Hello,

We make service equipment for hotels and offices and sell it from our catalogue. Our customers want an indoor delivery robot that takes meals and parcels from the front desk to a guest's door without staff. We expect to sell 3,000 a year.

It needs two closed compartments, one above the other, locked separately. Each must carry 10 kg and take a box 320 wide, 300 deep and 240 mm high. Two small orders sometimes share one. A locked compartment must stand a 200 N pull at its edge, and no closing edge may press a hand with more than 50 N. Because of the meals, the compartments must be aired, and disinfected between trips.

Fully laden, it travels at 0.8 m/s, climbs and stops on 7 degree ramps, and crosses 15 mm steps and the 30 mm gap at a lift. It must turn round in a corridor 800 mm wide. Keep it under 1,200 mm tall, so that desk staff see over it, and under 55 kg empty, so that two people can load it into a van. It has to notice people, table legs and stair heads.

It works 9 hours on a charge, at three five-minute trips an hour, and recharges within 8 hours. Our docks are already installed. They give 54.6 V at 2 A through two sprung contacts 56 mm apart, 70 mm in from the robot's tail, which press upward at 17 mm above the floor.

Our stock emergency-stop switch needs a 22.3 mm hole. With the switch pressed or the battery flat, the robot must hold on a ramp, yet one person must be able to wheel it aside.

We have a sheet-metal and machine shop, a welding bay and an electronics line, with regular suppliers of forgings, mouldings, castings, rubber, extrusions, springs and printed parts.

Regards,
Product manager

# The design

**What the ramp and the corridor ask of the wheels**

I allow 48 kg for the robot, so it weighs 68 kg laden, or 667 N. A 7 degree ramp pulls back with 667 × sin 7° = 81 N. On two driven wheels of 170 mm that is 41 N × 0.085 m = 3.5 N m each, before rolling resistance.

The corridor decides where those wheels go. With the axle in the middle, the 459 × 549 mm body sweeps at most 2 × √(229.5² + 274.5²) = 716 mm as it spins. With the axle 182 mm further back, the front corners, even well rounded, would sweep about 940 mm. The axle stays in the middle, with two casters ahead and two behind.

A geared motor about 130 mm long inboard of each wheel would leave 65 mm of the 325 mm between them. The battery needs 110 mm. I therefore buy hub motors: 6 N m rated, 15 N m peak, 0.8 m/s at 90 rpm, each with its own brake.

**Keeping six wheels on the floor**

At the foot of the ramp the casters, 182 mm either side of the axle, bridge the hollow. A fixed drive wheel would hang 182 × tan 7° / 2 = 11 mm in the air. Each hub therefore rides on a swing arm with 17 mm of droop and 16 mm of bump.

The spring is squeezed from 60.5 to 51 mm at 25.7 N/mm, which gives 244 N. It acts 50 mm behind a pivot that is 98 mm ahead of the axle, so the wheel gets 125 N. With the weight of hub and arm, each tyre bears about 160 N.

The pivot lies only 48 mm above the floor, so thrust or braking changes the tyre load by just 48/98 = 0.49 of itself. Arms and brackets are bent 3 mm steel. The pivot pin's tip lies in a slot of the side frame, which holds the wheel's toe.

Each caster stands in a die-cast cup. The side frames reach out and bolt to the cups, so caster loads go mainly into the frames and less into the base plate.

**One scanner, and what may stand behind it**

A lidar on top would look over table legs. I put it in a slot 222 to 250 mm above the floor, where it sees 270 degrees. Only a wedge behind it may then carry the upper body. Two rear uprights and two neck posts of 20 mm aluminium section stand in that wedge. The front uprights start above the slot, at the ends of a cross beam.

Two stereo cameras and two ultrasonic sensors watch the near field. A camera in the head looks 45 degrees down at the floor ahead, for stair heads.

**Doors that clear the whole opening**

One leaf per compartment would reach more than 400 mm from its shaft as it swings out. Two leaves reach 277 mm from theirs. A plain hinge would leave the leaf's edge in the opening, so cranked arms carry each leaf round the side panel.

A worm gearmotor turns each 8 mm stainless shaft with 1 N m. The foam seal needs less than that: 3 kPa × 6 × 230 mm = 4 N, all within 0.22 m of the shaft, so about 0.9 N m at most. The current limit is 2 N m, which is 7 N at the free edge and about 40 N at the hard hinge edge. A soft 16 mm lip covers that edge. A clutch slips at 5 N m if a leaf is forced.

A sprung bolt locks each leaf 244 mm from its shaft. The 200 N pull at the edge becomes 200 × 277/244 = 227 N there, and the lock holds 300 N. The bolts stay shot without current, and a service key draws them through slots.

**Compartments**

Each is a moulded ABS liner on a 2 mm aluminium deck, with two ribs to carry the nose. The nose must not sink onto the lower doors, which have a 2 mm gap; I estimate 0.5 mm under 10 kg. A divider slides in grooves and pulls right out. Two fans air each tier through ducts to the rear vents, and an ultraviolet lamp shines in from the back.

**How 3,000 a year sets the processes**

The skin is curved and on show, so it is injection moulded in ABS, mostly 3 mm thick. The rear shell is 3.8 mm, because the melt runs 690 mm from a sprue hidden under the hatch.

Brackets, decks and plates are laser-cut and bent, which needs no tooling. Small flat parts needed 12,000 times a year, the door strikers and torque arms, are stamped. The cranked arms, at 24,000, are die-cast with draft from a middle parting line.

**Power, stopping and pushing**

Nine hours at an average of 56 W take 504 Wh. A 48 V, 12 Ah pack holds 576 Wh, and nine tenths of that is 518 Wh. It lies between the wheels, low down.

The stop switch has two contacts, and either alone cuts the drive and drops the spring-applied brakes. They hold 2 × 8 / 0.085 = 188 N against the ramp's 81 N. A pull handle behind the rear hatch frees both brakes by cable. It does not latch, so letting go brakes the robot again.

**Wires**

Power climbs one side of the back panel and data the other, both tied. Each hub cable has a loop for the arm's travel. The ultrasonic sensors unplug once the front cover is drawn forward.

**Building and servicing it**

The order is base plate with casters, drive modules, skirt and battery, then the chassis deck with its electronics. The lower tier follows, then the upper tier, head and shells.

Each drive spring goes in at its free length, and a screw run home last preloads it. That screw comes out first at a wheel change. The side panels slide off under the fitted cap. The battery comes out downward on its tray, so the robot must be raised for that.

**Check against the brief**

- Two compartments, locked separately, and shared orders: met, with a lock on each of the four leaves and a divider in each tier.
- Payload, 10 kg a tier: to be tested for deck sag.
- Box 320 × 300 × 240 mm: drawn to fit, but by only 1 mm in width, so not yet shown. The liner is 386 mm wide, but the shut doors' cranked arms leave 321 mm between them. The divider's rail leaves 270 mm of height, and the upper tier is about 340 mm deep at the box's front corners. The tolerances of arms, bearing blocks and uprights must be added up; if they use up the 1 mm, the arms' 42 mm crank must shrink.
- 200 N pull: the lock is rated for it; the leaf and its plastic screw bosses are to be tested.
- 50 N on a hand: 7 to 40 N at the edges by calculation, to be tested. Nearer the shaft a crank presses harder, and nothing guards it. No guard fits into the 1 mm beside the box, so the motor's limit must drop to 0.6 N m until the leaf is within 2 degrees of shut: 0.6 / 0.015 = 40 N on a finger 15 mm from the shaft, right against the crank's hub, to be tested.
- Airing and disinfecting: provided, effect to be tested. The doors' end switches must cut the ultraviolet lamp while a leaf is open, which the model doesn't show.
- Speed, 0.8 m/s: met, at 90 rpm on 170 mm wheels. Even the ramp takes only 81 × 0.8 = 65 W of the hubs' 400 W.
- Ramp: drive torque met, 3.5 of 6 N m. Stopping depends on grip. At a friction of 0.3 the tyres give 0.3 × 320 / (1 + 0.3 × 0.49) = 84 N against 81 N, which is hardly any margin. To be tested. The tyres need a softer, if faster-wearing, tread: at a friction of 0.6 they would give 0.6 × 320 / (1 + 0.6 × 0.49) = 148 N. The model that follows has none of the changes I ask for here yet, and tread, door torque limit, ultraviolet lamp cut-off, rear sensor or reversing rule, battery pack and ballast hold up its release.
- 15 mm step: to be tested. The underside clears it by 2 mm. I estimate 207 N of thrust, within the hubs' 353 N peak, but at a friction of 0.49, so a slippery floor will defeat it. The casters take the payload, so load adds no grip. The softer tread must cure this too: forward thrust presses the tyres down, so a friction of 0.6 would give 0.6 × 320 / (1 − 0.6 × 0.49) = 272 N, but whether the tread reaches it on wet and polished floors is to be tested.
- 30 mm gap: a 75 mm caster sinks 3 mm into it; to be tested.
- Turning in 800 mm: met, 716 mm at most.
- Height: met, 1,081 of 1,200 mm.
- Mass: 48 kg is only my allowance. All parts and wires must be summed before the larger pack and ballast take up the rest of the 55 kg.
- Noticing people, table legs and stair heads: to be tested. Behind, the lidar is blind over 90 degrees: a touch strip feels obstacles, but nothing sees a stair head. The robot needs a rear sensor, or must reverse only into its dock.
- 9 hours: to be tested. A new pack gives 518 / 56 = 9.3 h by calculation, a margin of 3% that ageing will use up. Driving without a pause, it lasts about 7. It needs a 14 Ah pack: 0.9 × 48 × 14 = 605 Wh still gives 9 hours after a loss of 16%.
- Charging: to be tested. 12 Ah take 6.5 h at 1.9 A, but 14 Ah would take 6.5 × 14 / 12 = 7.6 h, only 5% inside the 8 hours.
- Dock contacts and stop switch: met, with strips 48 mm wide and 30 mm long, centred 56 mm apart and 69.5 mm in from the tail at 17 mm height, and a 22.3 mm hole. The product manager has yet to say whether the stock switch has two opening contacts.
- Holding, and wheeling aside: brake torque met; the tyres' grip, as thin as when stopping on the ramp, and the handle's pull, about 70 N, to be tested.

One more weakness: the sprung drive wheels take weight off the casters. I estimate that two of them start to lift at 20 N m sideways, about 18 N at the top. The springs then right the body, but it will feel soft when leaned on. It needs ballast on the base plate, within what the larger pack leaves of the 7 kg still free, sized by working out and testing what push topples it; all 7 kg would raise the 18 N only to about 26 N, and each kilogram adds 1.2 N to the ramp's pull and 207 × 9.81 / (667 − 320) = 6 N to the step's thrust. With all 7 kg the step would take about 250 of the softer tread's 272 N, so it must be tested with the ballast in.

design.py (build123d, millimetres) builds the pieces and their assembly, and ends with product, the parts list, where each made piece names the folder of its shop programs. Its other words: bodies: what moves as one, the first standing still; joins: how the copies of a body hold; joints: a tree, each at 0 in the pose drawn; after: joints that move first; holds_by: the pair that keeps a setting, or hand, or load; stops: copies that meet at the end of a range; couples: gears, screws, belts and cables; rolls: how it runs on the floor; springs: their two ends; cables: drawn only; order: each copy with the way it comes from, and how far; show: about six seconds of the product at work; comes_out: pulls right out; along: threaded on before the wire is fixed; limbs: a latch, tab or flap that bends as part of its piece; carries: the load of its use; yearly: how many are made in a year; spec: the ratings, loads, sizes and flows of such a product; drives: what moves each axis; tools: tool points with their payload; harnesses: wires and cables with their ends, holds and runs, cut to length. Part 1 of 5:

FILE: design.py
"""+Y is forward; the origin lies on the floor between the drive wheels."""
import math
from bisect import bisect
from collections import defaultdict
from functools import cache

from build123d import *


WIDTH, DEPTH, HEIGHT = 459, 549, 1081
SIDES = (-1, 1)
HAND = {-1: "left", 1: "right"}
FAR = 1200  # past everything
X, Y, Z = Vector(1, 0, 0), Vector(0, 1, 0), Vector(0, 0, 1)
ON = (Align.CENTER, Align.CENTER, Align.MIN)
UNDER = (Align.CENTER, Align.CENTER, Align.MAX)
CLEAR = {2.9: 3.4, 3: 3.4, 3.5: 4.1, 4: 4.5, 4.2: 4.8, 5: 5.5, 6: 6.6}  # clearance holes
PILOT = {2.9: 2.3, 3.5: 2.8, 4.2: 3.3}  # for thread-forming screws
CLINCH = {4: (5.4, 7.9, 2), 5: (6.4, 8.7, 2), 6: (8.7, 11, 4)}  # self-clinching nuts: hole, body, height
DRAFT, LEAD_IN = 0.7, 0.6

# ---- Skin
WALL, SEAM, END_SEAM = 3, 0.6, 1.5  # the long shells grow and shrink into the seams at their ends
REAR_WALL = 3.8  # the melt runs 690 from the sprue under the hatch
LAP, LAP_GAP, LAP_T = 7, 0.2, 1.6  # the side panels' tongues behind the rear shell
BUMPER_LEAD = 4  # by which the rear touch strip stands out beyond the shell
BELLY = BUMPER_LEAD - DEPTH / 2
TORSO = [  # z, half width, rear y, front y, fullness of the plan behind and in front (2 is an ellipse, 6 nearly square)
    (56, 215, -266, 263, 4.4, 4.3), (100, 220, -268, 266, 4.6, 4.2), (170, 224, -269.5, 267, 4.8, 3.9), (260, 227, -270, 267, 5, 3.6),
    (420, 229, BELLY, 267, 5, 3.4), (600, WIDTH / 2, BELLY, 266, 5, 3.3), (740, 229, -270, 263, 4.9, 3.3), (834, 226.5, -269, 254, 4.8, 3.3),
    (880, 223.5, -269, 246, 4.8, 3.3), (920, 219, -269, 235, 4.8, 3.3), (960, 213, -269, 220, 4.8, 3.3), (1000, 205, -269, 202, 4.8, 3.3),
    (1040, 189, -269, 182, 4.8, 3.3), (1090, 154, -269, 156, 4.8, 3.3)]
FULL_HEAD, FULL_HOOD = 4.1, 3.5
SHOULDER = [(834, -269, 0), (841, -267.5, 1), (847, -263.5, 3.5), (852, -257, 7), (856, -250, 10.5), (861, -244, 14), (868, -239, 16), (876, -236, 17)]  # z, rear y, hollow of the sides
HEAD_WALL = [(0.2, -230, 17), (0.4, -225, 16), (0.6, -220, 15), (0.8, -215, 13), (1, -210, 9)]  # share of the way up to the band, rear y, hollow
HOLLOW_FRONT, HOLLOW_LEAN, HOLLOW_FADE = -52, 0.9, 38  # the hollow of the sides fades out on a line that leans forward
BAND_LOW = [(-260, 1042), (-210, 1030), (-140, 1012), (-35, 984), (63, 955), (160, 920), (270, 884)]  # y, z
BAND_HIGH = [(-260, 1065), (-215, 1054), (-140, 1035), (-35, 1005), (63, 972), (160, 933), (270, 895)]
BAND_TIP = (70, 968)
HOOD_REAR, CROWN_REAR, CROWN_EDGE, CROWN_Y, CROWN_CAMBER = -215, -208, 12, -150, 13
CROWN_SEAM = (1.2, 0.6)  # width and depth; the crown is moulded with the cap, and its seam is a groove
SCREEN_SLOPE, SCREEN_Y, SCREEN_Z = 21, 44, 1030
SURROUND_W, SURROUND_L, SURROUND_FULL, SURROUND_T = 342, 250, 4, 2.5
SCREEN = Plane((0, SCREEN_Y, SCREEN_Z), x_dir=X, z_dir=Z.rotate(Axis.X, -SCREEN_SLOPE))
RING_POINTS = 64

# ---- Seams and openings
SHELL_LOW, COVER_LOW = 78, 91
REAR_SEAM = [(-190, 0), (-190, 830), (-135, 1100)]  # y, z
SLOT_LOW, SLOT_HIGH, SLOT_END = 222, 250, -78
DOOR_EDGE = [(112.5, 0), (112.5, 840), (115, 875), (126, 912), (150, 952)]  # y, z
DOOR_GAP, DOOR_SEAM = 3, 2.4
GUARD_W, GUARD_T, GUARD_FOOT = 16, 1.5, (7, 1)  # the hinge edge of each leaf is a soft white lip, flush with the skin
DOOR_Z = [(252, 577), (607, 949)]
STRIP_Z = (579, 605)
CAP_LOW = 951
FLANK_CREASE, CREASE_DEPTH = [(104, 99), (-150, 123), (-150, 121), (0, 103), (104, 97)], 0.6  # y, z
RIB_Z, DOOR_RIB_Z, RIB_H = (170, 400, 585, 700), (116, 262), 5
SILL_INSET, SILL_T, SILL_FULLER, SEAL = (5, 5.1), 2.2, (0.06, 0.04), (6, 3)  # the sill's plan is fuller, to keep an even gap round the doors' curve
VENT_X, VENT_Z, VENT_PITCH, VENT_HOLE = 130, (491, 755), 4.3, 2.4
VENT_COLLAR_Y, VENT_COLLAR_D = -250, 39
GRILLE_X, GRILLE_Z, GRILLE_R, GRILLE_PITCH, GRILLE_HOLE, DIMPLE = 106, 954, 36, (8.15, 6.3), 2.8, (2, 0.5)
WELL_X, WELL_Z, WELL_D, WELL_HOLE = 180, (318, 545), 9, 5.2
HATCH_Z, HATCH_W, HATCH_H, HATCH_FULL, HATCH_LEDGE = 340, 90, 94, 3.2, 4
HATCH_CATCH_Y, HATCH_BARB, CATCH_BEND = -260, 0.5, 6
STOP_Z, STOP_SEAT_Y, STOP_BEZEL_D, STOP_HOLE, STOP_TRAVEL = 997, -208, 55, 22.3, 4  # the hole of IEC 60947-5-1
STOP_KEY = (3.2, 24.1)  # its notch: width, and size across the hole
TOP_WINDOW_D, TOP_WINDOW_T = 46, 2
POD_Z = 943
POD = [(186, 170, 60), (204, 168, 58.5), (222, 164, 56), (238, 155, 51), (250, 136, 41), (256, 110, 28)]  # y, width, height
POD_FULL, POD_SCREW_X, POD_SCREW_Z, POD_SEAT_Y = 3.2, 56, 952, 226
POD_DIP = 45  # the pod's camera looks down, and sees the floor from 0.25 to 3.2 m ahead of the bumper
SCOOP_X, SCOOP_Z, SCOOP_FLARE = (50, 146), 183, 40  # flare in degrees
CAMERA_AT, CAMERA_YAW, CAMERA_RISE, CAMERA_ROLL = (64, 232, 199), 15, 25, 16
SONAR_X, SONAR_Z, SONAR_PITCH, SONAR_D, SONAR_Y = 111, 157, 29, 16, 247
COVER_FALL = 7  # degrees by which the front cover's top falls toward the nose
SKIRT = [(20, 213, 263.5), (38, 218, 268.5), (90, 219, 269.5)]  # z, half width, half length
SKIRT_FULL, BUMPER_T, BUMPER_LOW, BUMPER_ENDS = 4.5, 5, 40, (-176, 125)
REAR_BUMPER_X = 214
LENS = [(110, 76), (128, 67), (186, 67), (195, 77), (190, 84), (146, 84), (110, 79)]  # x, z
LENS_WALL, LENS_TAPE = 1.6, ((134, 182), (70, 75))  # the LED tape's x and z
LAMP_LEAD_X, LEAD_Z = LENS_TAPE[0][0] + 2, sum(LENS_TAPE[1]) / 2

# ---- Chassis
STEEL, SHEET = 3, 2  # the thickness of steel plate and of aluminium sheet
PLATE_Z, PLATE = 23, (410, 510, 102)  # underside; width, length, corner
PLATE_TOP = PLATE_Z + STEEL
CHASSIS_Z = 150
CHASSIS_TOP = CHASSIS_Z + STEEL
WHEEL_D, WHEEL_W, TRACK, AXLE_D, AXLE_FLAT = 170, 45, 370, 16, 7
AXLE_Z = WHEEL_D / 2
FRAME_X, FRAME_W, FRAME_L = 100, 58, 228  # the side frame's web, its flanges, its length
ARM_X, ARM_W, ARM_TAIL = 133, 42, 52
ARM_Z = AXLE_Z - AXLE_FLAT
PIVOT_Y, PIVOT_Z, PIVOT_D, PIVOT_BORE, PIVOT_SPAN = 98, 48, 12, 14, 50.6  # the pivot lies low, so that thrust hardly lifts the body
PIVOT_SLOT = (13.5, PIVOT_D + 0.3)  # height and width; the pin's tip lies in this slot of the side frame's web, which holds the wheel's toe
AXLE_SCREWS, AXLE_SCREW_HOLE = [(x, y) for x in (-9, 9) for y in (-16, 16)], 6.4  # ISO 273, fine
# Laden, it creeps over a step of 15 with 207 N of thrust at a friction of 0.49, and stops on 7 degrees at 0.3.
# A tilt unloads the springs, which rights the body: 25 N m leans it 0.5 degrees sideways, and 32 N m 1.8 degrees forward.
SPRING_Y, SPRING_D, SPRING_WIRE, SPRING_COILS, SPRING_FREE = 48, 29, 4, 6.5, 60.5
SPRING_CAP, CAP_SPIGOT, CAP_SOCKET, CAP_MOUTH, JACK_L = (30, 3), (20.4, 8), (8, 7), 12, 25  # diameter and height of each; the socket's lead-in; the screw that preloads the spring
SPRING_TOP = CHASSIS_Z - JACK_L + CAP_SOCKET[1] - SPRING_CAP[1]
SPRING_L = SPRING_TOP - ARM_Z
BUFFER_D, BUFFER_H, SEAT_H, DROOP_Y = 20, 30, 8, -42
BUMP, DROOP = 9.5, 9.5  # degrees of the swing arm: 16 up and 17 down at the wheel
FRAME_SCREWS = [(x, y) for x in (116, 148) for y in (-62, 62)]
BRACKET_SCREWS = [(ARM_X + x, PIVOT_Y) for x in (-11, 11)]
# Each hub's brake has a release lever. One handle behind the hatch pulls both by Bowden cables, with about 70 N, and tows the robot without power;
# it does not latch, so the brakes' springs draw it back and hold the wheels again as soon as it is let go.
BRAKE_D, RELEASE_R, RELEASE_LUG, RELEASE_OFF, RELEASE_STROKE = 104, 32, 34, 28, 11  # the lever's radius; from it to the sheath's stop; from the wheel's middle to the cable
BOWDEN_D, BOWDEN_WAY, BOWDEN_HOLE, HANDLE_D, HANDLE_L = 5, (160, -188), 12, 16, 28
CASTER_X, CASTER_Y, CASTER_H, CASTER_D, CASTER_TRAIL, CASTER_HOLES = 130, 182, 93, 75, 20, 46
CUP_D, CUP_EAR_R, CUP_EAR_T, CUP_EARS = 120, 72, 4, (120, 225, 330)
FRAME_FOOT, FRAME_TIP = (40, 64), 12  # width and length of the side frame's foot on each cup; the height of its arm at the tip
BATTERY, TRAY_T, PAD_T = (110, 250, 100), 2, 3
STRAP_X, STRAP_Y, STRAP_W = 72, (-60, 60), 30
TRAY, TRAY_SCREWS = (184, 224), [(x, y) for x in (-78, 78) for y in (-100, 100)]
CONTACT_Y, CONTACT_X, CONTACT = -205, 28, (48, 30, 3)
CONTACT_SCREWS = [(x, CONTACT_Y + y) for x in (-40, 40) for y in (-24, 24)]
SKIRT_SCREWS = [(s * x, e * y) for s in SIDES for e in SIDES for x, y in ((197, 108), (62, 247))]
COVER_SCREWS, COVER_LUG, COVER_TONGUE = [(x, 226) for x in (-58, 58)], (24, 2.4), 10  # width and thickness of a lug; the deck reaches so far past its screw
DRIVER_HOLE = 10
PEG_Y, PEG_Z, PEG_SEAT_X, PEG_D, PEG_SLIDE = 94, 180, 206, 5.6, 10  # a side panel goes on so far behind its place and slides forward, so it comes off under the fitted cap
PEG_SLOT, PEG_ENTRY, FORK_W, FORK_MOUTH = PEG_D + 1.2, 10, 22, 5  # the last: from the peg to the fork's rear edge
LIDAR_Y, SENSOR_Z = 165, 165
SENSOR_SCREWS = [(x, y) for x in (-48, 48) for y in (144, 184)]
LIDAR_HOLES = [(x, y) for x in (-22, 22) for y in (-22, 22)]
LIDAR_SCREWS = [(x, LIDAR_Y + y) for x, y in LIDAR_HOLES]
FLOOR_REAR_SCREW = (146, 28)
FLOOR_SCREWS = [(s * x, y) for s in SIDES for x, y in ((165, 135), FLOOR_REAR_SCREW)]
NECK = [(22, 126), (232, -88)]  # x, y of the wedge behind the lidar: it leaves 270 degrees free
SERVO_AT, SERVO = (0, -45), (97, 150, 31)
COMPUTER_AT, COMPUTER = (0, 94), (176, 66, 38)
POWER_AT, POWER_BOARD = (-76, -182), (140, 96)
MOTION_AT, MOTION_BOARD = (72, -186), (100, 72)
BOARD_T, BOARD_LIFT, BOARD_EDGE = 1.6, 8, 5
CABLE_WAY = (78, -94, 28, 64)  # x, y, width and length of the hubs' way up through the chassis deck
BATTERY_WAY, FRONT_WAY, STRIP_LEAD_X = (8, -184, 24, 84), (104, 202, 18, 34), 30
TERMINAL_Y, PILLAR_H = 6, 8  # a brass pillar is screwed straight on each strip, and a nut on a spring washer clamps the ring terminal on it: no plastic lies in that joint
RING_Z = PLATE_Z - WALL + PILLAR_H
MOUNT = (12.5, 3.2)
MOUNTS = {  # for cable ties: the copy that it is stuck on, its foot, the way up, the way of the bundle
    **{name: ("Chassis deck-1", Vector(x, y, CHASSIS_TOP), Z, along) for name, x, y, along in (
        ("left hub", -80, -50, Y), ("right hub", 80, -50, Y), ("data 1", 124, -15, Y), ("data 2", 124, -120, Y),
        ("supply", -112, -20, Y), ("lidar", -96, 148, X),
        ("front 1", 106, -105, Y), ("front 2", 106, 25, Y), ("front 3", 106, 167, Y), ("front 4", 0, 203, X))},
    **{f"{HAND[s]} brake": ("Servo drive-1", Vector(s * SERVO[0] / 2, -78, CHASSIS_TOP + 20), X * s, Y) for s in SIDES},
    "link": ("Servo drive-1", Vector(41, -60, CHASSIS_TOP + SERVO[2]), Z, Y),
    **{f"{HAND[s]} neck": (f"Neck post-{k}", Vector(s * 60, 45, 215), -X * s, Y) for k, s in enumerate(SIDES, 1)}}

# ---- Body
POST, POST_SLOT, POST_CORE, POST_LIP, POST_WEB = 20, 6.2, 4.2, 1.8, 1.6  # 20 x 20 section with 6 mm slots
REAR_POST, FRONT_POST, NECK_POST = (165, -152), (210, 45), (70, 45)
DECK_Z, HEAD_Z = (280, 620), 940
DECK_BOLT = -10  # the deck's bolts lie so far from its underside
FRONT_POST_Z = (257, 858)
PANEL_Y = REAR_POST[1] - POST / 2
PANEL_Z, PANEL_X = (256, 836), 205
PANEL_BACK = PANEL_Y - SHEET
SIDE_SCREW_Y, SIDE_SCREW_Z = -177, (290, 650, 820)  # the middle one locates the panel; the others lie in slots
HEAD_TAB = (184, -20, 953)  # the side panel's top stud
DECK_PEG, HEAD_PEG = (214, 18, -13), (201, 78, 926)  # its front studs, in the decks' flanges (z from the deck's underside) and in the head plate's leg
SLOT_FLOOR = 4  # from an upright's middle to the floor of its slots
STRUT_Z, BALL_AT, BALL_HOLE = 900, (152, 954), 10  # x, z of the ball studs that hold the rear shell's top
DECK_RIB_X, DECK_RIB_Y, DECK_RIB_H = 94, (-120, 222), (26, 13)  # depth at the beam and at the ends
DECK_RIB_SCREWS = [(DECK_RIB_X - 12, y) for y in (-108, 22, 68, 210)]
BEAM_SCREW_X, WASHER = 174, (15, 1.2)  # ISO 7093 M5: it bridges the slot and bears on the section's corners
LINER_W, LINER_H, LINER_WALL, LINER_BACK, LINER_RIB, LINER_R = 386, 297, 2.8, -132, 3, 18
LINER_DRAFT = (0.55, 0.75)  # of the sides; of floor and ceiling against the tilted pull
LINER_FRONT = [(262, -10), (262, 22), (174, 26), (170, 208), (118, 320)]  # y, z of its trimmed mouth
LINER_SCREW_Z = (45, 195)
LINER_Z = [z + SHEET + LINER_RIB for z in DECK_Z]
FAN, FAN_T, FAN_HOLES = 40, 10, 32
FAN_Z = (sum(VENT_Z) - sum(LINER_Z)) / 2  # in the liner
DUCT_L, DUCT_RISE, DUCT_SEAL = 100, VENT_Z[0] - LINER_Z[0] - FAN_Z, (52, 8)
LAMP_Z, LAMP, LAMP_EAR, LAMP_SCREW_X, LAMP_WINDOW_X = 262, (120, 16, 9), 1.5, 66, 34  # in the liner
LINER_GATE = Vector(12, LINER_BACK, LINER_H / 2)
LINER_RISE = math.tan(math.radians(2 * LINER_DRAFT[1]))  # of the ceiling, toward the front
DIVIDER_T, DIVIDER_H, DIVIDER_TOP_Y = 3, 285, 226  # the height is that of its top front corner
RAIL = [(2, 0), (7, -7), (12, -7), (52, 33)]  # x, z: half the section of the divider's rail in the ceiling, from the roof of its groove
RAIL_R, RAIL_PLAY = 2, 1  # its corners; the gap over the divider
TRIM_SCREWS = [(0, 222), (-150, 170), (150, 170)]
CEILING_SCREWS = [*TRIM_SCREWS, (-178, 5), (178, 5)]
DOOR_BOARD_Z, DOOR_BOARD = 520, (160, 84)
GROMMET_X, GROMMET_Z, GROMMET_D = 50, 612, 35
SPACER_L, SHELL_SPACER_L = 80, 70
SWITCH_SCREWS = [(x, HATCH_Z + z) for x in (-58, 58) for z in (-18, 18)]
SWITCH_Y = -244
TIE_X, TIE_Z, INNER_TIE_Z = 88, (268, 410, 545, 680, 810), (295, 400, 490, 745)
TOP_TIE = (74, 880)
LEAD_TIES = {"pod camera": (-26, 140), "light": (-66, 90)}  # on the head plate
DECK_TIES, MOTOR_TIE, HEAD_TIE = [(GROMMET_X, 130), (GROMMET_X, 6), (GROMMET_X, -105), (116, 6)], (140, 120), (42, -110)
CAP_SCREWS = [(s * 154, y, length) for s in SIDES for y, length in ((14, SPACER_L), (76, 60))]  # x, y, spacer
LIGHT_SCREW, LIGHT_REAR, LIGHT_FALL, LIGHT_H = (99, -146), -184, 15, 16  # the carrier falls forward with the light band
LIGHT_PLAN = [(113, 0), (168, 74), (168, 236)]
HEAD_UNIT_AT, HEAD_UNIT = (0, 0), (150, 90, 22)
DISPLAY, DISPLAY_ACTIVE = (274, 162, 7), (257, 144)

# ---- Doors
HINGE_X, HINGE_Y, DOOR_SWING, DOOR_STOP = 206, 80, 100, 102
SHAFT_D, SHAFT_FLAT, SHAFT_Z = 8, 3.4, (-16, 228)  # from the deck's underside, as are the next two
BLOCK_Z, BLOCK_H, BUSH_D = (22, 204.6), 22, 10
CRANK_Z, CRANK_H, CRANK_T, CRANK_R, CRANK_HUB, CRANK_BOSS = (54, 194), 18, 6, 42, 15.6, 4
DOOR_PULL, CRANK_SCREWS = 25, (22, 48)  # the leaf is drawn, and its bosses point, so many degrees ahead of sideways
TORQUE_ARM, TORQUE_PIN, TORQUE_PLAY, TORQUE_T, TORQUE_BORE = (90, 17), (7.1, 8), 0.15, 2, 17  # the pin: inboard and ahead of the shaft; its diameter and length
GEARBOX_TOP, GEARBOX_SCREWS, COLLAR_Z = -2.5, [(x, y) for x in (-24, 9) for y in (-10.5, 10.5)], 6
LOCK_AT, LOCK, LOCK_SCREWS = (22, 240), (42, 26, 13), [(-20, 9), (-40, -9)]  # the tip of the shot bolt; the case
BOLT, BOLT_Z, BOLT_STROKE = 8, -7.5, 6
LOCK_BACK = -BOLT_STROKE - LOCK[0]
HOOK = [(1, 10.8), (1, -5), (-5, -5), (-5, -13.5), (12, -13.5), (12, 18.2)]  # along the bolt, and along the leaf's way out; the bolt shoots with 1 to spare
HOOK_Z, HOOK_WAY, HOOK_END = -11, (19, 72), 54.5
HOOK_SCREWS, HOOK_LUG_Z, HOOK_LUG_T = [(31.5, 255.2), (48, 255.2)], 2.5, 1.8

# ---- Sockets of bought units: name: (plug, middle of the mouth, way out, way along the pins), in the unit's own frame
MOUTH = {"XT60": (16, 8.6, 2.5), "MR30": (12.2, 6, 6), "RJ45": (14, 13.4, 2.5), "USB-A": (13, 6, 12), "USB-C": (9, 3.4, 6.5), "JST PH 9": (20.4, 5, 4.5),
         "JST XH 2": (8, 6.2, 5), "JST XH 3": (10.4, 6.2, 5), "JST GH 4": (6.8, 4.6, 3), "JST VH 2": (8.4, 9, 7)}
SERVO_SOCKETS = {"power": ("XT60", (-25, -45, SERVO[2]), Z, X), "can": ("JST XH 3", (30, -52, SERVO[2]), Z, X),
                 **{f"{HAND[s]} phases": ("MR30", (s * SERVO[0] / 2, 26, 16), X * s, Y) for s in SIDES},
                 **{f"{HAND[s]} encoder": ("JST PH 9", (s * SERVO[0] / 2, 49, 16), X * s, Y) for s in SIDES}}
COMPUTER_SOCKETS = {"power": ("JST VH 2", (-30, -20, COMPUTER[2]), Z, X), "serial": ("JST XH 3", (0, -20, COMPUTER[2]), Z, X),
                    "head": ("RJ45", (COMPUTER[0] / 2, -21, 26), X, Y), "lidar": ("RJ45", (-COMPUTER[0] / 2, -14, 26), -X, Y),
                    **{f"{HAND[s]} camera": ("USB-A", (s * COMPUTER[0] / 2, 14, 14), X * s, Y) for s in SIDES}}
HEAD_SOCKETS = {**{name: (plug, (x, -HEAD_UNIT[1] / 2, 13), -Y, X) for name, plug, x in (
                    ("left speaker", "JST XH 2", -64), ("power", "JST VH 2", -42), ("top camera", "JST GH 4", 12), ("base", "RJ45", 40), ("right speaker", "JST XH 2", 64))},
                "light": ("JST XH 3", (-58, HEAD_UNIT[1] / 2, 13), Y, X), "pod camera": ("USB-A", (-30, HEAD_UNIT[1] / 2, 13), Y, X), "display": ("USB-C", (HEAD_UNIT[0] / 2, -22, 13), X, Y)}


# ================================================================ plain solids and features


def block(x, y, z):
    """A box between the two values given for each axis."""
    return Solid.make_box(*(abs(b - a) for a, b in (x, y, z)), Plane((min(x), min(y), min(z))))


def rod(at, way, d, length, draft=0):
    """A cylinder from a point along a way; with draft it grows, or shrinks if that is negative."""
    plane = Plane(at, z_dir=way)
    return Solid.make_cone(d / 2, d / 2 + length * math.tan(math.radians(draft)), length, plane) if draft else Solid.make_cylinder(d / 2, length, plane)


def drill(d, points, way=Z, reach=8):
    """Holes that go so far to each side of their points."""
    add([rod(Vector(p) - way * reach, way, d, 2 * reach) for p in points], mode=Mode.SUBTRACT)


def lead_in(at, way, d):
    """The chamfer at the mouth of a bore that opens that way."""
    return rod(Vector(at) - way * 2 * LEAD_IN, way, d - 2 * LEAD_IN, 3 * LEAD_IN, 45)


def at_height(points, z):
    return [Vector(*tuple(p)[:2], z) for p in points]


def both(points):
    """Points on the right, and their mirror images."""
    return [(s * p[0], *p[1:]) for s in SIDES for p in points]


def other_hand(right):
    with BuildPart() as left:
        add(right.mirror(Plane.YZ))
    return left.part


def across(*strokes, x=(-FAR / 4, FAR / 4)):
    """A side view, as a prism along X. A stroke is a corner (y, z) or a list of points for a curve."""
    strokes = [[Vector(x[0], *p) for p in (s if isinstance(s, list) else [s])] for s in strokes]
    edges = [Edge.make_spline(s) for s in strokes if len(s) > 1] + [Edge.make_line(a[-1], b[0]) for a, b in zip(strokes, strokes[1:] + strokes[:1])]
    return Solid.extrude(Face(Wire(edges)), X * (x[1] - x[0]))


def notch(x, half, z):
    """A notch along Y that opens upward from z, with draft."""
    return Solid.extrude(Face(Wire.make_polygon([(x + s * (half + flare), -300, z + 30 * flare) for s, flare in ((-1, 1), (-1, 0), (1, 0), (1, 1))])), Y * 600)


def shifted(points, dy=0, dz=0):
    return [(y + dy, z + dz) for y, z in points]


def wing(plane, at, heading, width, length, angle, t):
    """Bends a flange from the edge of a sheet that lies on the plane, at an inside radius of t; gives the flange's plane. heading: outward, in degrees from the plane's X."""
    edge = plane.location * Pos(*at) * Rot(0, 0, heading - 90)
    lift = 2 * t if angle > 0 else -t
    section = Face(Wire.make_polygon([(-width / 2, 0, 0), (width / 2, 0, 0), (width / 2, 0, t), (-width / 2, 0, t)]))
    flange = edge * Pos(0, 0, lift) * Rot(angle, 0, 0) * Pos(0, 0, -lift)
    add([edge * Solid.revolve(section, abs(angle), Axis((0, 0, lift), X * angle)), flange * block((-width / 2, width / 2), (0, length), (0, t))])
    return Plane(flange)


# ================================================================ the skin


def read(rows, at):
    """The columns of a table at a value of its first one, on a smooth curve that never overshoots."""
    k = min(max(bisect([r[0] for r in rows], at) - 1, 0), len(rows) - 2)
    step = rows[k + 1][0] - rows[k][0]
    t, values = (at - rows[k][0]) / step, []
    for c in range(1, len(rows[0])):
        rates = [(rows[i + 1][c] - rows[i][c]) / (rows[i + 1][0] - rows[i][0]) for i in (max(k - 1, 0), k, min(k + 1, len(rows) - 2))]
        start, end = (2 * p * q / (p + q) if p * q > 0 else 0 for p, q in zip(rates, rates[1:]))
        values.append((1 + 2 * t) * (1 - t) ** 2 * rows[k][c] + t * t * (3 - 2 * t) * rows[k + 1][c] + step * t * (1 - t) * ((1 - t) * start - t * end))
    return values


def ease(t):
    t = min(max(t, 0), 1)
    return t * t * (3 - 2 * t)


def plan(k, half, rear, front, full_rear, full_front):
    """Point k of a rounded plan, counted from +X toward the front."""
    c, s = math.cos(math.tau * k / RING_POINTS), math.sin(math.tau * k / RING_POINTS)
    full = full_front if s > 0 else full_rear
    r = (abs(c) ** full + abs(s) ** full) ** (-1 / full)
    return half * r * c, (front if s > 0 else -rear) * r * s


def level_ring(z, *sizes):
    return [Vector(*plan(k, *sizes), z) for k in range(RING_POINTS)]


def ring_wire(ring):
    """A smooth closed line through a ring's points, in a front and a rear half."""
    half, ring = RING_POINTS // 2, ring + ring[:2]
    way = lambda k: (ring[k + 1] - ring[(k - 1) % RING_POINTS]) / 2
    return Wire([Edge.make_spline(ring[k:k + half + 1], [way(k), way(k + half)], parameters=list(range(half + 1)), scale=False) for k in (0, half)])


def lozenge(plane, rows, full, ruled=True):
    """A solid through rounded outlines (height over the plane, width, length)."""
    return Solid.make_loft([plane * ring_wire(level_ring(z, w / 2, -l / 2, l / 2, full, full)) for z, w, l in rows], ruled)


def slab(like, rows, fuller=0):
    """A solid with the torso's plan at one height, through rows (z, inset)."""
    half, rear, front, *full = read(TORSO, like)
    return Solid.make_loft([ring_wire(level_ring(z, half - inset, rear + inset, front - inset, *(f + fuller for f in full))) for z, inset in rows], True)


def roof(x, y):
    """The top: the screen's plane, which bends over behind the screen into a cambered crown."""
    slope = math.tan(math.radians(SCREEN_SLOPE))
    edge = SCREEN.from_local_coords((0, -SURROUND_L / 2))
    run, rise = edge.Y - CROWN_Y, HEIGHT - edge.Z
    middle = edge.Z - slope * (y - edge.Y) if y >= edge.Y else HEIGHT - rise * abs((y - CROWN_Y) / run) ** (slope * run / rise)
    u, v = 2 * x / SURROUND_W, (SCREEN_Y - y) / (SCREEN_Y - edge.Y)
    beyond = (u ** SURROUND_FULL + v ** SURROUND_FULL) ** (1 / SURROUND_FULL) - 1
    return middle - CROWN_CAMBER * ease(beyond / 0.6) * ease(v) * u ** 4


def head_ring(height, rear, full, hollow=0, inset=0):
    """A ring round the head whose z is height(x, y)."""
    ring = []
    for k in range(RING_POINTS):
        z = height(0, 0)
        for _ in range(8):
            half, _, front, _, full_front = read(TORSO, z)
            x, y = plan(k, half - inset, rear + inset, front - inset, full, full_front)
            z = height(x, y)
        hollow_here = hollow * math.erfc((y - HOLLOW_FRONT - HOLLOW_LEAN * (z - SHOULDER[0][0])) / HOLLOW_FADE) / 2
        ring.append(Vector(x * (1 - hollow_here / half), y, z))
    return ring


@cache
def skin_rings():
    """The skin's rings from the skirt up to the screen, and the rings at which one loft ends and the next begins."""
    low, high, (neck, _, deepest) = TORSO[0][0], SHOULDER[0][0], SHOULDER[-1]
    full = read(TORSO, high)[3]
    torso = [level_ring(z, *read(TORSO, z)) for z in (low + (high - low) * i / 13 for i in range(14))]
    shoulder = [head_ring(lambda x, y: z, rear, full + (FULL_HEAD - full) * hollow / deepest, hollow) for z, rear, hollow in SHOULDER[1:]]
    wall = [head_ring(lambda x, y: neck + share * (read(BAND_LOW, y)[0] + 2 - neck), rear, FULL_HEAD + share * (FULL_HOOD - FULL_HEAD), hollow) for share, rear, hollow in HEAD_WALL]
    brim = lambda x, y: read(BAND_HIGH, y)[0] - 1
    band = [head_ring(brim, HOOD_REAR, FULL_HOOD)]
    hood = [head_ring(lambda x, y: brim(x, y) + share * (roof(x, y) - CROWN_EDGE - brim(x, y)), HOOD_REAR + share * (CROWN_REAR - HOOD_REAR), FULL_HOOD) for share in (1 / 3, 2 / 3, 1)]
    edge = [head_ring(lambda x, y: roof(x, y) - CROWN_EDGE * (1 - t) ** 2, CROWN_REAR + 10 * t, FULL_HOOD, inset=CROWN_EDGE * t * t) for t in (0.25, 0.5, 0.75, 1)]
    top = [[Vector(p.X, p.Y, roof(p.X, p.Y)) for p in (q * (1 - i / 10) for q in edge[-1])] for i in range(1, 9)]
    rings, breaks = [], [0]
    for zone in (torso, shoulder, wall, band, hood, edge, top):
        rings += zone
        breaks.append(len(rings) - 1)
    return rings, breaks


@cache
def skin(depth=0):
    """The whole body as one solid, or what lies that deep under its surface."""
    rings, breaks = skin_rings()
    wires = []
    for i, ring in enumerate(rings):
        points = []
        for k, p in enumerate(ring):
            along = ring[(k + 1) % RING_POINTS] - ring[k - 1]
            if i == len(rings) - 1:
                out = SCREEN.z_dir
            elif i == 0:
                out = along.cross(Z).normalized()
            else:
                out = along.cross((rings[i + 1][k] - p).normalized() + (p - rings[i - 1][k]).normalized()).normalized()
            points.append(p - out * depth)
        wires.append(ring_wire(points))
    faces = [face for a, b in zip(breaks, breaks[1:]) for face in Shell.make_loft(wires[a:b + 1]).faces()]
    return Solid(Shell([Face(wires[0]), *faces, Face(wires[-1])]))


def peel(zone, outer=0, inner=WALL):
    """The part of the skin in a zone, between two depths."""
    return (zone & skin(outer)) - skin(inner)


@cache
def rib_ring(z):
    root, tip = WALL - 1, WALL + RIB_H
    return slab(z, [(z - 1, root), (z + 1, root)]) - slab(z, [(z - 1.05, 0), (z - 0.65, tip), (z + 0.65, tip), (z + 1.05, 0)])


def ribs(zone, heights):
    """Level ribs on the inside of the skin."""
    add([rib_ring(z) & zone for z in heights])


def to_wall(at, way, d, draft, into=1.2, room=None):
    """A drafted post from a point inside to the wall, into which it reaches so far."""
    hits = [(p, n) for p, n in (room or skin(WALL)).find_intersection_points(Axis(at, way)) if (p - Vector(at)).dot(way) > 0]
    point, normal = hits[0]
    return rod(at, way, d, (point - Vector(at)).length + 12, draft).split(Plane(point + normal * into, z_dir=normal), Keep.BOTTOM)


def bosses(points, way, screw=3.5, room=None):
    """Screw bosses from their seats to the wall, cored down to it."""
    add([to_wall(p, way, 2 * screw + 0.4, DRAFT, room=room) - to_wall(p, way, PILOT[screw], -0.5, -0.3, room) for p in points])


# ================================================================ shells
# Each zone is the room that a shell is cut from; the mould's parting runs a margin m inside it.

ALL = (-FAR, FAR)
BACK = Plane((0, 0, 0), x_dir=X, z_dir=-Y)  # the rear view
BAND_EDGE = [*BAND_LOW[:4], BAND_TIP]


def above_band(m=0):
    return across(shifted(BAND_HIGH, dz=m), (FAR / 4, FAR), (-FAR / 4, FAR), (-FAR / 4, BAND_HIGH[0][1] + m)) & block(ALL, ALL, (CAP_LOW + m, FAR))


def band_and_cap(m=0):
    """All above the lower edge of the light band."""
    return across(shifted(BAND_EDGE, -m, m), (BAND_TIP[0] - m, FAR), (-FAR / 3, FAR), (-FAR / 3, BAND_EDGE[0][1] + 16))


def lens_outline(side, grow=0):
    outline = Wire.make_polygon([(side * x, z) for x, z in LENS[::side]])
    return Face(outline.offset_2d(grow, Kind.INTERSECTION) if grow else outline)


def lens_prism(side, grow):
    return Solid.extrude(BACK.offset(DEPTH) * lens_outline(side, grow), Y * 2 * DEPTH)


def rear_zone(m=0):
    lenses = [lens_prism(s, SEAM + m) for s in SIDES]
    return across(*shifted(REAR_SEAM, -m), (-310, REAR_SEAM[-1][1]), (-310, 0), x=(-260, 260)) - band_and_cap(SEAM / 2 - END_SEAM - m) - block(ALL, ALL, (-1, SHELL_LOW + m)) - lenses


def side_zone(side, m=0):
    edge = shifted(DOOR_EDGE, -DOOR_GAP - m)
    zone = across(edge[0], edge[1:], (edge[-1][0], REAR_SEAM[-1][1]), *shifted(REAR_SEAM, SEAM + m)[::-1], x=(side * 120, side * 260))
    slot = across((SLOT_END + 6 - m, SLOT_LOW - m), (FAR, SLOT_LOW - m), (FAR, SLOT_HIGH + m), (SLOT_END - m, SLOT_HIGH + m))
    return zone - band_and_cap(SEAM / 2 - END_SEAM - m) - above_band(-2 * SEAM - m) - slot - block(ALL, ALL, (-1, SHELL_LOW + m))


def lap_zone(side, behind, ahead, m=0):
    """A band along the rear seam."""
    zone = across(*shifted(REAR_SEAM, behind + m), *shifted(REAR_SEAM, ahead)[::-1], x=(side * 120, side * 260))
    return zone & block(ALL, ALL, (SHELL_LOW + 14 + m, STOP_Z - m))


def pod_opening(gap, row=0):
    _, w, h = POD[row]
    return Pos(0, 0, POD_Z) * lozenge(BACK, [(-y, w + 2 * gap, h + 2 * gap) for y in (POD[0][0] - 20, 290)], POD_FULL)


def ahead_of_seam(by, x):
    """All that lies more than so far ahead of the doors' hinge edge."""
    edge = shifted(DOOR_EDGE, by)
    return across(edge[0], edge[1:], (FAR / 2, edge[-1][1]), (FAR / 2, 0), x=x)


def door_zone(side, tier, m=0):
    low, high = DOOR_Z[tier]
    zone = ahead_of_seam(GUARD_W + m, (side * (DOOR_SEAM / 2 + m), side * FAR / 2)) & block(ALL, ALL, (low + m, high - m))
    return zone - pod_opening(1.6 + m, 2) if tier else zone


def cell(at, flats, length):
    """A honeycomb cell, from a point backward."""  # the vents' small holes are six-sided
    corners = [Vector(at) + Z.rotate(Axis.Y, 60 * k) * flats / math.sqrt(3) for k in range(6)]
    return Solid.extrude(Face(Wire.make_polygon(corners)), -Y * length)


def vent_holes(side):
    """A hexagon of holes with a chevron left shut, which points outward."""
    cells = [(q + r / 2, r) for q in range(-4, 5) for r in range(-4, 5) if abs(q + r) <= 4]
    return [(side * u * VENT_PITCH, r * VENT_PITCH * math.sin(math.pi / 3)) for u, r in cells if u != -1 - abs(r) / 2]


def grille_holes():
    """The two speaker grilles, and the field of blind dimples between them."""
    (du, dv), holes, dimples = GRILLE_PITCH, [], []
    for u, v in ((i * du, j * dv) for i in range(-17, 18) for j in range(-5, 6)):
        if math.hypot(abs(u) - GRILLE_X, v) < GRILLE_R:
            holes.append((u, GRILLE_Z + v))
        elif abs(u) < GRILLE_X - GRILLE_R and abs(v) < 4 * dv:
            dimples.append((u, GRILLE_Z + v))
    return holes, dimples


def hatch_prism(grow, draft=0):
    return Pos(0, 0, HATCH_Z) * lozenge(BACK, [(y, HATCH_W + 2 * grow + more, HATCH_H + 2 * grow + more) for y, more in ((255, draft), (285, -draft))], HATCH_FULL)


def finger_notch(depth):
    """It lies across the seam over the hatch."""
    return Solid.extrude(BACK.offset(-BELLY - depth) * Pos(0, HATCH_Z + HATCH_H / 2 + 1) * Face(Wire(Edge.make_ellipse(8, 4))), -Y * 3 * WALL)


HATCH_ARM = HATCH_W / 2 - HATCH_LEDGE - 0.2
SPEAKER_Y, SPEAKER_D, SPEAKER_EAR = -192, 78, 30
speaker_screws = lambda side: [Vector(side * (GRILLE_X + e * SPEAKER_EAR), SPEAKER_Y, GRILLE_Z - e * SPEAKER_EAR) for e in SIDES]
WELLS = [Vector(s * WELL_X, PANEL_BACK - SHELL_SPACER_L, z) for s in SIDES for z in WELL_Z]
BALL_SEATS = [Vector(s * BALL_AT[0], PANEL_Y - 8, BALL_AT[1]) for s in SIDES]
SHELL_GATE, SPRUE_DRILL = Vector(0, BELLY + WALL + 1.5, HATCH_Z + HATCH_H / 2 - HATCH_LEDGE - 3), 7


def key_notch():
    """Keeps the stop switch from turning."""
    return block((-STOP_KEY[0] / 2, STOP_KEY[0] / 2), (STOP_HOLE / 2 - 1.5, STOP_KEY[1] - STOP_HOLE / 2), (-8, 8))


def on_back(points):
    """Points (x, z) of the rear view, on one face of the skin."""
    rays = [Axis((x, -FAR, z), Y) for x, z in points]
    wall = skin().faces_intersected_by_axis(rays[0])[0]
    return [wall.find_intersection_points(ray)[0][0] for ray in rays]


def perforation():
    """The vents, the speaker grilles and the dimples."""
    grilles, dimples = map(on_back, grille_holes())
    vents = on_back([(s * VENT_X + u, z + v) for s in SIDES for z in VENT_Z for u, v in vent_holes(s)])
    return [cell(p + Y * deep, flats, deep + 2) for points, flats, deep in ((vents, VENT_HOLE, 5), (grilles, GRILLE_HOLE, 6), (dimples, *DIMPLE)) for p in points]


def plain_rear_shell():
    seat = Vector(0, STOP_SEAT_Y, STOP_Z)
    with BuildPart() as shell:
        add(peel(rear_zone(), 0, REAR_WALL))
        ribs(rear_zone(LAP + 2), RIB_Z)
        # the hatch's opening, with a ledge behind it
        add(peel(hatch_prism(3), WALL / 2, WALL + 2.3))
        add([hatch_prism(0.4) - skin(WALL + 0.2), finger_notch(1.3)], mode=Mode.SUBTRACT)
        with BuildSketch(BACK.offset(-HATCH_CATCH_Y)):
            with Locations(*both([(HATCH_ARM + 1.1, HATCH_Z)])):
                Rectangle(2.4, 12)  # keepers for the snap arms
        extrude(amount=6, taper=-2)
        add(hatch_prism(-HATCH_LEDGE, 0.35) - rod(SHELL_GATE + Y * 20, -Y, 14, 50), mode=Mode.SUBTRACT)
        # the stop button's seat
        add(to_wall(seat + Y * WALL, -Y, STOP_BEZEL_D + 5, 2, -1, skin()))
        add([rod(seat, -Y, STOP_BEZEL_D + 0.2, 20, 2), Plane(seat, x_dir=X, z_dir=-Y) * key_notch()], mode=Mode.SUBTRACT)
        drill(STOP_HOLE, [seat], Y)
        # screw wells
        add([to_wall(p, -Y, WELL_D + 4, 1) for p in WELLS])
        add([rod(p - Y * 2.5, -Y, WELL_D - 0.2, 30, DRAFT) for p in WELLS], mode=Mode.SUBTRACT)
        drill(WELL_HOLE, WELLS, Y)
        # struts that take a blow on the stop button to the rear uprights
        add([to_wall(p, -Y, 13, DRAFT) - to_wall(p, -Y, 10, -0.5, -0.5) for p in both([(REAR_POST[0], PANEL_Y - 0.3, STRUT_Z)])])
        bosses(BALL_SEATS, -Y)
        # collars for the ducts' seals
        vents = both([(VENT_X, VENT_COLLAR_Y, z) for z in VENT_Z])
        add([(rod(p, -Y, VENT_COLLAR_D + 3.2, 25, DRAFT) - rod(p, -Y, VENT_COLLAR_D, 25, -DRAFT)) & skin(WALL / 2) for p in vents])
        # collars and bosses for the speakers
        for s in SIDES:
            middle = Vector(s * GRILLE_X, SPEAKER_Y, GRILLE_Z)
            add((rod(middle, -Y, 2 * GRILLE_R + 7.4, 45, 0.5) - rod(middle, -Y, 2 * GRILLE_R + 4.8, 45, -0.5)) & skin(WALL / 2))
            bosses(speaker_screws(s), -Y)
    return shell.part


def make_rear_shell():
    with BuildPart() as shell:
        add(plain_rear_shell())
        drill(SPRUE_DRILL, [SHELL_GATE], Y)  # takes the sprue off its tab
        add(perforation(), mode=Mode.SUBTRACT, clean=False)
    return shell.part


def make_hatch():
    arm = HATCH_ARM
    with BuildPart() as hatch:
        add(peel(hatch_prism(0)))
        add(finger_notch(2 * WALL), mode=Mode.SUBTRACT)
        # two snap arms that catch behind the ledge
        with BuildSketch(Plane.XY.offset(HATCH_Z)):
            y = HATCH_CATCH_Y
            Polygon((arm, y - 9), (arm - 0.05, y), (arm + 0.2 + HATCH_BARB, y + 0.6), (arm + 0.2 + HATCH_BARB, y + 1), (arm - 0.3, y + 3.5), (arm - 1, y + 3.5), (arm - 1.15, y - 9), align=None)
            mirror(about=Plane.YZ)
        extrude(amount=4, both=True)
    return hatch.part


def panel_pegs(side):
    """The ends of the pegs, just through the forks and keyholes of the three decks and the head plate."""
    faces = [(DECK_PEG[0] - SHEET, DECK_PEG[1], z + DECK_PEG[2]) for z in DECK_Z] + [(PEG_SEAT_X - STEEL, PEG_Y, PEG_Z)] + [(x - SHEET, y, z) for x, y, z in (HEAD_PEG, HEAD_TAB)]
    return [Vector(side * (x - 0.2), y, z) for x, y, z in faces]


def make_side_panel(side):
    way = X * side
    with BuildPart() as panel:
        add(peel(side_zone(side)))
        add(across(*FLANK_CREASE, x=(side * 120, side * 260)) - skin(CREASE_DEPTH), mode=Mode.SUBTRACT)
        ribs(side_zone(side, 5), RIB_Z)
        # the tongue behind the rear shell's edge
        add(peel(lap_zone(side, -LAP, SEAM + 2), WALL / 2, REAR_WALL + LAP_GAP + LAP_T) - (lap_zone(side, -LAP, SEAM - 0.2, -1) - skin(REAR_WALL + LAP_GAP)))
        # bosses for hidden screws, and pegs for the studs on which the panel hangs
        bosses([Vector(side * PANEL_X, SIDE_SCREW_Y, z) for z in SIDE_SCREW_Z], way)
        add([to_wall(p, way, PEG_D, 1.5) - to_wall(p, way, PILOT[2.9], -0.5, -0.3) for p in panel_pegs(side)])
    return panel.part


@cache
def make_right_side_panel():
    return make_side_panel(1)


def make_left_side_panel():
    return other_hand(make_right_side_panel())


def make_light_band():
    """It flares from the head's wall out to the cap's brim."""
    rings, breaks = skin_rings()
    low, high = rings[breaks[3]], rings[breaks[4]]
    inward = [Z.cross(low[(k + 1) % RING_POINTS] - low[k - 1]).normalized() for k in range(RING_POINTS)]
    edges = [ring_wire([a + (b - a) * share + way * depth for a, b, way in zip(low, high, inward)]) for share, depth in ((-0.4, 0), (1.3, 0), (1.3, WALL), (-0.4, WALL))]
    with BuildPart() as band:
        add(Solid(Shell([face for k in range(4) for face in Shell.make_loft([edges[k - 1], edges[k]], True).faces()])))
        add(band_and_cap(SEAM / 2) - above_band(), mode=Mode.INTERSECT)
        split(bisect_by=Plane((0, HOOD_REAR + 0.3, 0), z_dir=Y))  # a land for the gate
    return band.part

def surround(grow, low, high):
    """The screen surround's outline between two heights over the screen's plane; its edge is bevelled so that the cap draws upward."""
    bevel = 2 * math.tan(math.radians(SCREEN_SLOPE + 3))
    return lozenge(SCREEN, [(z, SURROUND_W + 2 * grow + bevel * z, SURROUND_L + 2 * grow + bevel * z) for z in (low, high)], SURROUND_FULL)


def display_opening(m=0):
    w, l = DISPLAY[0] / 2 + 3 + m, DISPLAY[1] / 2 + 1 + m
    return block((-w, w), (SCREEN_Y - 2 - l, SCREEN_Y - 2 + l), (CAP_LOW + 10, FAR))


CAP_SEATS = [Vector(x, y, HEAD_Z + SHEET + length) for x, y, length in CAP_SCREWS]
TOP_SEAT = Vector(0, CROWN_Y, HEIGHT - TOP_WINDOW_T - 0.4)
TOP_CAMERA_D = 30


def crown_seam():
    """It runs round the crown's edge, and forward along both sides of the screen."""
    (rings, breaks), (width, depth) = skin_rings(), CROWN_SEAM
    edge = at_height(rings[breaks[6] - 1], 0)
    outer, inner = (Solid.extrude(Face(ring_wire([p - p.normalized() * inset + Z * CAP_LOW for p in edge])), Z * 200) for inset in (1, 1 + width))
    return (outer - inner).split(Plane((0, POD[0][0] - 24, 0), z_dir=-Y)) - skin(depth)


def make_top_cap():
    with BuildPart() as cap:
        add(peel(above_band() - pod_opening(SEAM)))
        add(crown_seam(), mode=Mode.SUBTRACT)
        # the tray for the screen, with four screw wells under the surround
        add(surround(3, -SURROUND_T - WALL, -2))
        add([rod(p, Z, 14, 30, 1).split(SCREEN.offset(-SURROUND_T - 1), Keep.BOTTOM) for p in CAP_SEATS])
        add([surround(0.3, -SURROUND_T, 3), display_opening(), *(rod(p + Z * 2.5, Z, 9.5, 30, 1) for p in CAP_SEATS)], mode=Mode.SUBTRACT)
        drill(CLEAR[4], CAP_SEATS)
        # the seat of the top window
        add(rod(TOP_SEAT - Z * 2.5, Z, TOP_WINDOW_D + 5, 3, 2))
        add([rod(TOP_SEAT, Z, TOP_WINDOW_D + 0.4, 6, 2), rod(TOP_SEAT - Z * 6, Z, TOP_CAMERA_D + 2, 12)], mode=Mode.SUBTRACT)
    return cap.part


def make_screen_surround():
    with BuildPart() as frame:
        add(SCREEN.to_local_coords(surround(0, -SURROUND_T, 0)))
        Box(DISPLAY_ACTIVE[0] + 0.6, DISPLAY_ACTIVE[1] + 0.6, 10, mode=Mode.SUBTRACT)
    return frame.part


def make_top_window():
    with BuildPart() as window:
        Cylinder(TOP_WINDOW_D / 2, TOP_WINDOW_T, align=ON)
    return window.part


BEZEL_T, BEZEL_H = 2, 13


def make_stop_bezel():
    with BuildPart() as bezel:
        add(rod((0, 0, 0), Z, STOP_BEZEL_D - 0.6, BEZEL_H, 2))
        add(rod((0, 0, BEZEL_T), Z, STOP_BEZEL_D - 6.6, BEZEL_H, 4), mode=Mode.SUBTRACT)
        fillet(bezel.edges().group_by(Axis.Z)[-1], 1)
        Hole(STOP_HOLE / 2)
        add(key_notch(), mode=Mode.SUBTRACT)
    return bezel.part


def door_way(side):
    return Vector(side * math.cos(math.radians(DOOR_PULL)), math.sin(math.radians(DOOR_PULL)), 0)


def door_seats(side, tier, off=CRANK_T / 2):
    """Where a leaf's bosses meet its two cranked arms."""
    way = door_way(side)
    along = Z.cross(way) * side
    return [Vector(side * HINGE_X, HINGE_Y + CRANK_R, DECK_Z[tier] + z) + along * s + way * off for z in CRANK_Z for s in CRANK_SCREWS]


def lock_plane(side, z):
    """Under a deck, at the tip of a lock's bolt, which points away from the hinge."""
    tip = Vector(side * LOCK_AT[0], LOCK_AT[1], z)
    return Plane(tip, x_dir=tip - Vector(side * HINGE_X, HINGE_Y, z), z_dir=Z)


def hook_top(side, tier):
    return Plane(lock_plane(side, DECK_Z[tier] + HOOK_LUG_Z).origin, z_dir=Z - door_way(side) * math.tan(math.radians(DRAFT)))


def hook_lug(side, tier):
    """A shelf on the leaf with two bosses and four webs under it, to which the striker is screwed."""
    low, top = DECK_Z[tier] + HOOK_Z + STEEL, DECK_Z[tier] + HOOK_LUG_Z
    seats, high = [Vector(side * x, y, low) for x, y in HOOK_SCREWS], top - low + 2
    with BuildPart() as lug:
        add(block((seats[0].X - side * 4.5, seats[1].X + side * 4.5), (seats[0].Y - 4, DEPTH / 2), (top - HOOK_LUG_T, top + 2)))
        add([rod(p, Z, 6.6, high, 1) for p in seats])
        with BuildSketch(Plane.XY.offset(low)):
            with Locations(*[(p.X + e * 2.2, p.Y) for p in seats for e in SIDES]):
                Rectangle(1.4, 14, align=(Align.CENTER, Align.MIN))
        extrude(amount=high, taper=-1)
        add([rod(p, Z, PILOT[2.9], top - low - 1.4, -0.5) for p in seats], mode=Mode.SUBTRACT)
        split(bisect_by=hook_top(side, tier), keep=Keep.BOTTOM)
    return lug.part


def make_door(side, tier):
    with BuildPart() as door:
        add(peel(door_zone(side, tier)))
        ribs(door_zone(side, tier, 8), [DECK_Z[tier] + z for z in DOOR_RIB_Z])
        bosses(door_seats(side, tier), door_way(side))
        add(hook_lug(side, tier) & skin(WALL / 2))
    return door.part


def striker_outline():
    hook = [tuple(lock_plane(1, 0).from_local_coords((u, -v)))[:2] for u, v in HOOK]
    return [*hook, (HOOK_END, hook[-1][1]), (HOOK_END, hook[0][1])][::-1]


def make_striker():
    """The steel hook behind which a lock's bolt shoots; turned over, it serves the left side. It bears the lock's 300 N at 52 MPa, and 140 N on its tip."""
    with BuildPart() as striker:
        with BuildSketch() as outline:
            Polygon(*striker_outline(), align=None)
            fillet(outline.vertices(), STEEL / 2)
        extrude(amount=STEEL)
        drill(CLEAR[2.9], HOOK_SCREWS)
    return striker.part


def make_finger_guard(side, tier):
    """An extruded soft lip, stuck by its foot inside the leaf's hinge edge. It folds under a few newtons, and the hard edge stays 15 or more from the side panel."""
    (low, high), (foot, t) = DOOR_Z[tier], GUARD_FOOT
    band = lambda a, b, past: (ahead_of_seam(a, (side * (120 - past), side * (260 + past))) & block(ALL, (0, DEPTH / 2), (low - past, high + past))) - ahead_of_seam(b, ALL)
    with BuildPart() as guard:
        add(peel(band(0, GUARD_W + foot, 0), 0, WALL + t))
        add(band(-1, GUARD_W - GUARD_T, 1) & skin(GUARD_T), mode=Mode.SUBTRACT)
        add(band(GUARD_W, GUARD_W + foot + 1, 1) - skin(WALL), mode=Mode.SUBTRACT)
    return guard.part


@cache
def make_lower_right_door():
    return make_door(1, 0)


def make_lower_left_door():
    return other_hand(make_lower_right_door())


@cache
def make_upper_right_door():
    return make_door(1, 1)


def make_upper_left_door():
    return other_hand(make_upper_right_door())


def posts(points, low, high):
    """Screw bosses that stand on a plate and end under a deck."""
    add([rod(p, -Z, 7.4, high - low + 1, DRAFT) for p in at_height(points, high)])
    add([rod(p, -Z, PILOT[3.5], high - low, -0.5) for p in at_height(points, high)], mode=Mode.SUBTRACT)


SILL_FOOT = (SLOT_HIGH + 2, STRIP_Z[1] - 0.5)


def sill_band(tier, low, high, outer, inner, lean=1):
    """A band behind a tier's doors, between two insets from the sill's face; lean is -1 where its back is drafted the other way."""
    foot = SILL_FOOT[tier]
    side = lambda inset, way, past: slab(DECK_Z[tier], [(z, SILL_INSET[tier] + inset + way * (z - foot) * math.tan(math.radians(DRAFT))) for z in (low - past, high + past)], SILL_FULLER[tier])
    return (side(outer, 1, 0) - side(inner, lean, 1)).split(Plane((0, DOOR_EDGE[0][0] + 2, 0), z_dir=Y))


def sill(tier):
    """The wall that closes the gap under a tier's floor, with a way for each leaf's hook, and the slots through which a service key draws the bolts."""
    z = DECK_Z[tier]
    add(sill_band(tier, SILL_FOOT[tier], z - 0.3, 0, SILL_T, -1) - [notch(s * sum(HOOK_WAY) / 2, (HOOK_WAY[1] - HOOK_WAY[0]) / 2, z + HOOK_Z - 3.5) for s in SIDES])
    add([lock_plane(s, SILL_FOOT[tier]) * block((LOCK_BACK - 16, LOCK_BACK), (-2, 2), (-WALL, WALL)) for s in SIDES], mode=Mode.SUBTRACT)


def make_sill_seal(side, tier):
    """Soft foam tape that the shut door squeezes by about 30%, between its striker and its finger guard."""
    with BuildPart() as seal:
        add(sill_band(tier, DECK_Z[tier] - 1 - SEAL[0], DECK_Z[tier] - 1, -SEAL[1], 0))
        add(block((side * (HOOK_WAY[1] + 4), side * FAR), (DOOR_EDGE[0][0] + GUARD_W + GUARD_FOOT[0] + 1, FAR), ALL), mode=Mode.INTERSECT)
    return seal.part


def strip_body(depth=0):
    low, high = STRIP_Z
    return slab(low, [(low - depth, depth), (high - depth, depth + 0.5)])


def make_tier_strip():
    with BuildPart() as strip:
        add(strip_body())
        add(strip_body(2.5), mode=Mode.SUBTRACT)
        split(bisect_by=Plane((0, DOOR_EDGE[0][0], 0), z_dir=Y))
        sill(1)
        posts(TRIM_SCREWS, STRIP_Z[1], DECK_Z[1])
    return strip.part


def pod_body(depth=0):
    rows = [(-y + depth * (k / (len(POD) - 1)) ** 2 + depth * (k == 0), w - 2 * depth * (1 + k / 12), h - 2 * depth) for k, (y, w, h) in enumerate(POD)]
    return Pos(0, 0, POD_Z) * lozenge(BACK, rows, POD_FULL, ruled=False)


POD_WINDOW, POD_WINDOW_Z = (72, 14), 928


def make_sensor_pod():
    with BuildPart() as pod:
        add(pod_body())
        add(pod_body(2.5), mode=Mode.SUBTRACT)
        bosses([Vector(s * POD_SCREW_X, POD_SEAT_Y, POD_SCREW_Z) for s in SIDES], Y, room=pod_body(2.5))
        with BuildSketch(BACK.offset(-POD[-1][0])):
            with Locations((0, POD_WINDOW_Z)):
                SlotOverall(*POD_WINDOW)
        extrude(amount=26, both=True, mode=Mode.SUBTRACT)
    return pod.part


def camera_plane(side):
    """The back wall of a scoop, about its camera's window."""
    turn = lambda v: v.rotate(Axis.X, CAMERA_RISE).rotate(Axis.Z, -side * CAMERA_YAW)
    return Plane((side * CAMERA_AT[0], *CAMERA_AT[1:]), x_dir=turn(-X.rotate(Axis.Y, -side * CAMERA_ROLL)), z_dir=turn(Y))


def scoop(side, grow):
    wires = []
    for y, closer in ((180, 5), (280, -0.7)):
        low, out, flare = SCOOP_Z + closer - grow, grow / 2 - closer, 60 * math.tan(math.radians(SCOOP_FLARE))
        a, b = SCOOP_X[0] - out, SCOOP_X[1] + out
        face = Face(Wire.make_polygon([(side * x, y, z) for x, z in ((a, low), (b, low), (b + flare, low + 60), (a - flare, low + 60))]))
        wires.append(face.fillet_2d(10 + grow, face.vertices().sort_by(Axis.Z)[:2]).outer_wire())
    return Solid.make_loft(wires, True).split(camera_plane(side).offset(-grow), Keep.TOP)


LIDAR_D = 56
COVER_REAR = DOOR_EDGE[0][0] - DOOR_GAP + SEAM


def cover_body(depth=0):
    """The front cover as a solid; its top is level over the flanks, and falls toward the nose."""
    top = SLOT_LOW - depth
    view = across((90 - depth, 70 - depth), (290, 70 - depth), (290, top - (290 - LIDAR_Y) * math.tan(math.radians(COVER_FALL))), (LIDAR_Y + 4, top - 1), (90 - depth, top))
    return (view & skin(depth)) - scoop(-1, depth) - scoop(1, depth)


def cover_zone(m=0):
    behind = slab(SLOT_LOW, [(SLOT_LOW - 6, WALL + 1 - m), (SLOT_HIGH + 20, WALL + 1 - m)]) & block((-200 - m, 200 + m), (0, LIDAR_Y + m), ALL)
    return block(ALL, (COVER_REAR + m, FAR), (COVER_LOW + m, FAR)) - behind - rod((0, LIDAR_Y, SLOT_LOW - 12), Z, LIDAR_D + 2 + 2 * m, 60)


SONARS = [Vector(s * SONAR_X + e * SONAR_PITCH / 2, SONAR_Y, SONAR_Z) for s in SIDES for e in SIDES]


def cover_lug(x, y):
    """A fork under a tongue of the chassis deck, with two gussets; its screw is driven from below."""
    (width, t), slope = COVER_LUG, math.tan(math.radians(0.5))
    sections = []
    for ahead, deep in ((-7, t + 1), (48, 20)):
        grow = ahead * slope
        half = [(width / 2 + grow, grow - COVER_TONGUE * slope), (width / 2 + grow, -deep), (width / 2 - 1.4 - grow, -deep), (width / 2 - 1.4 - grow, -t - grow)]
        sections.append(Wire.make_polygon([(x + u, y + ahead, CHASSIS_Z + v) for u, v in half + [(-u, v) for u, v in half[::-1]]]))
    return Solid.make_loft(sections, True) - block((x - CLEAR[4] / 2, x + CLEAR[4] / 2), (y - 8, y), ALL) - rod((x, y, 0), Z, CLEAR[4], FAR)
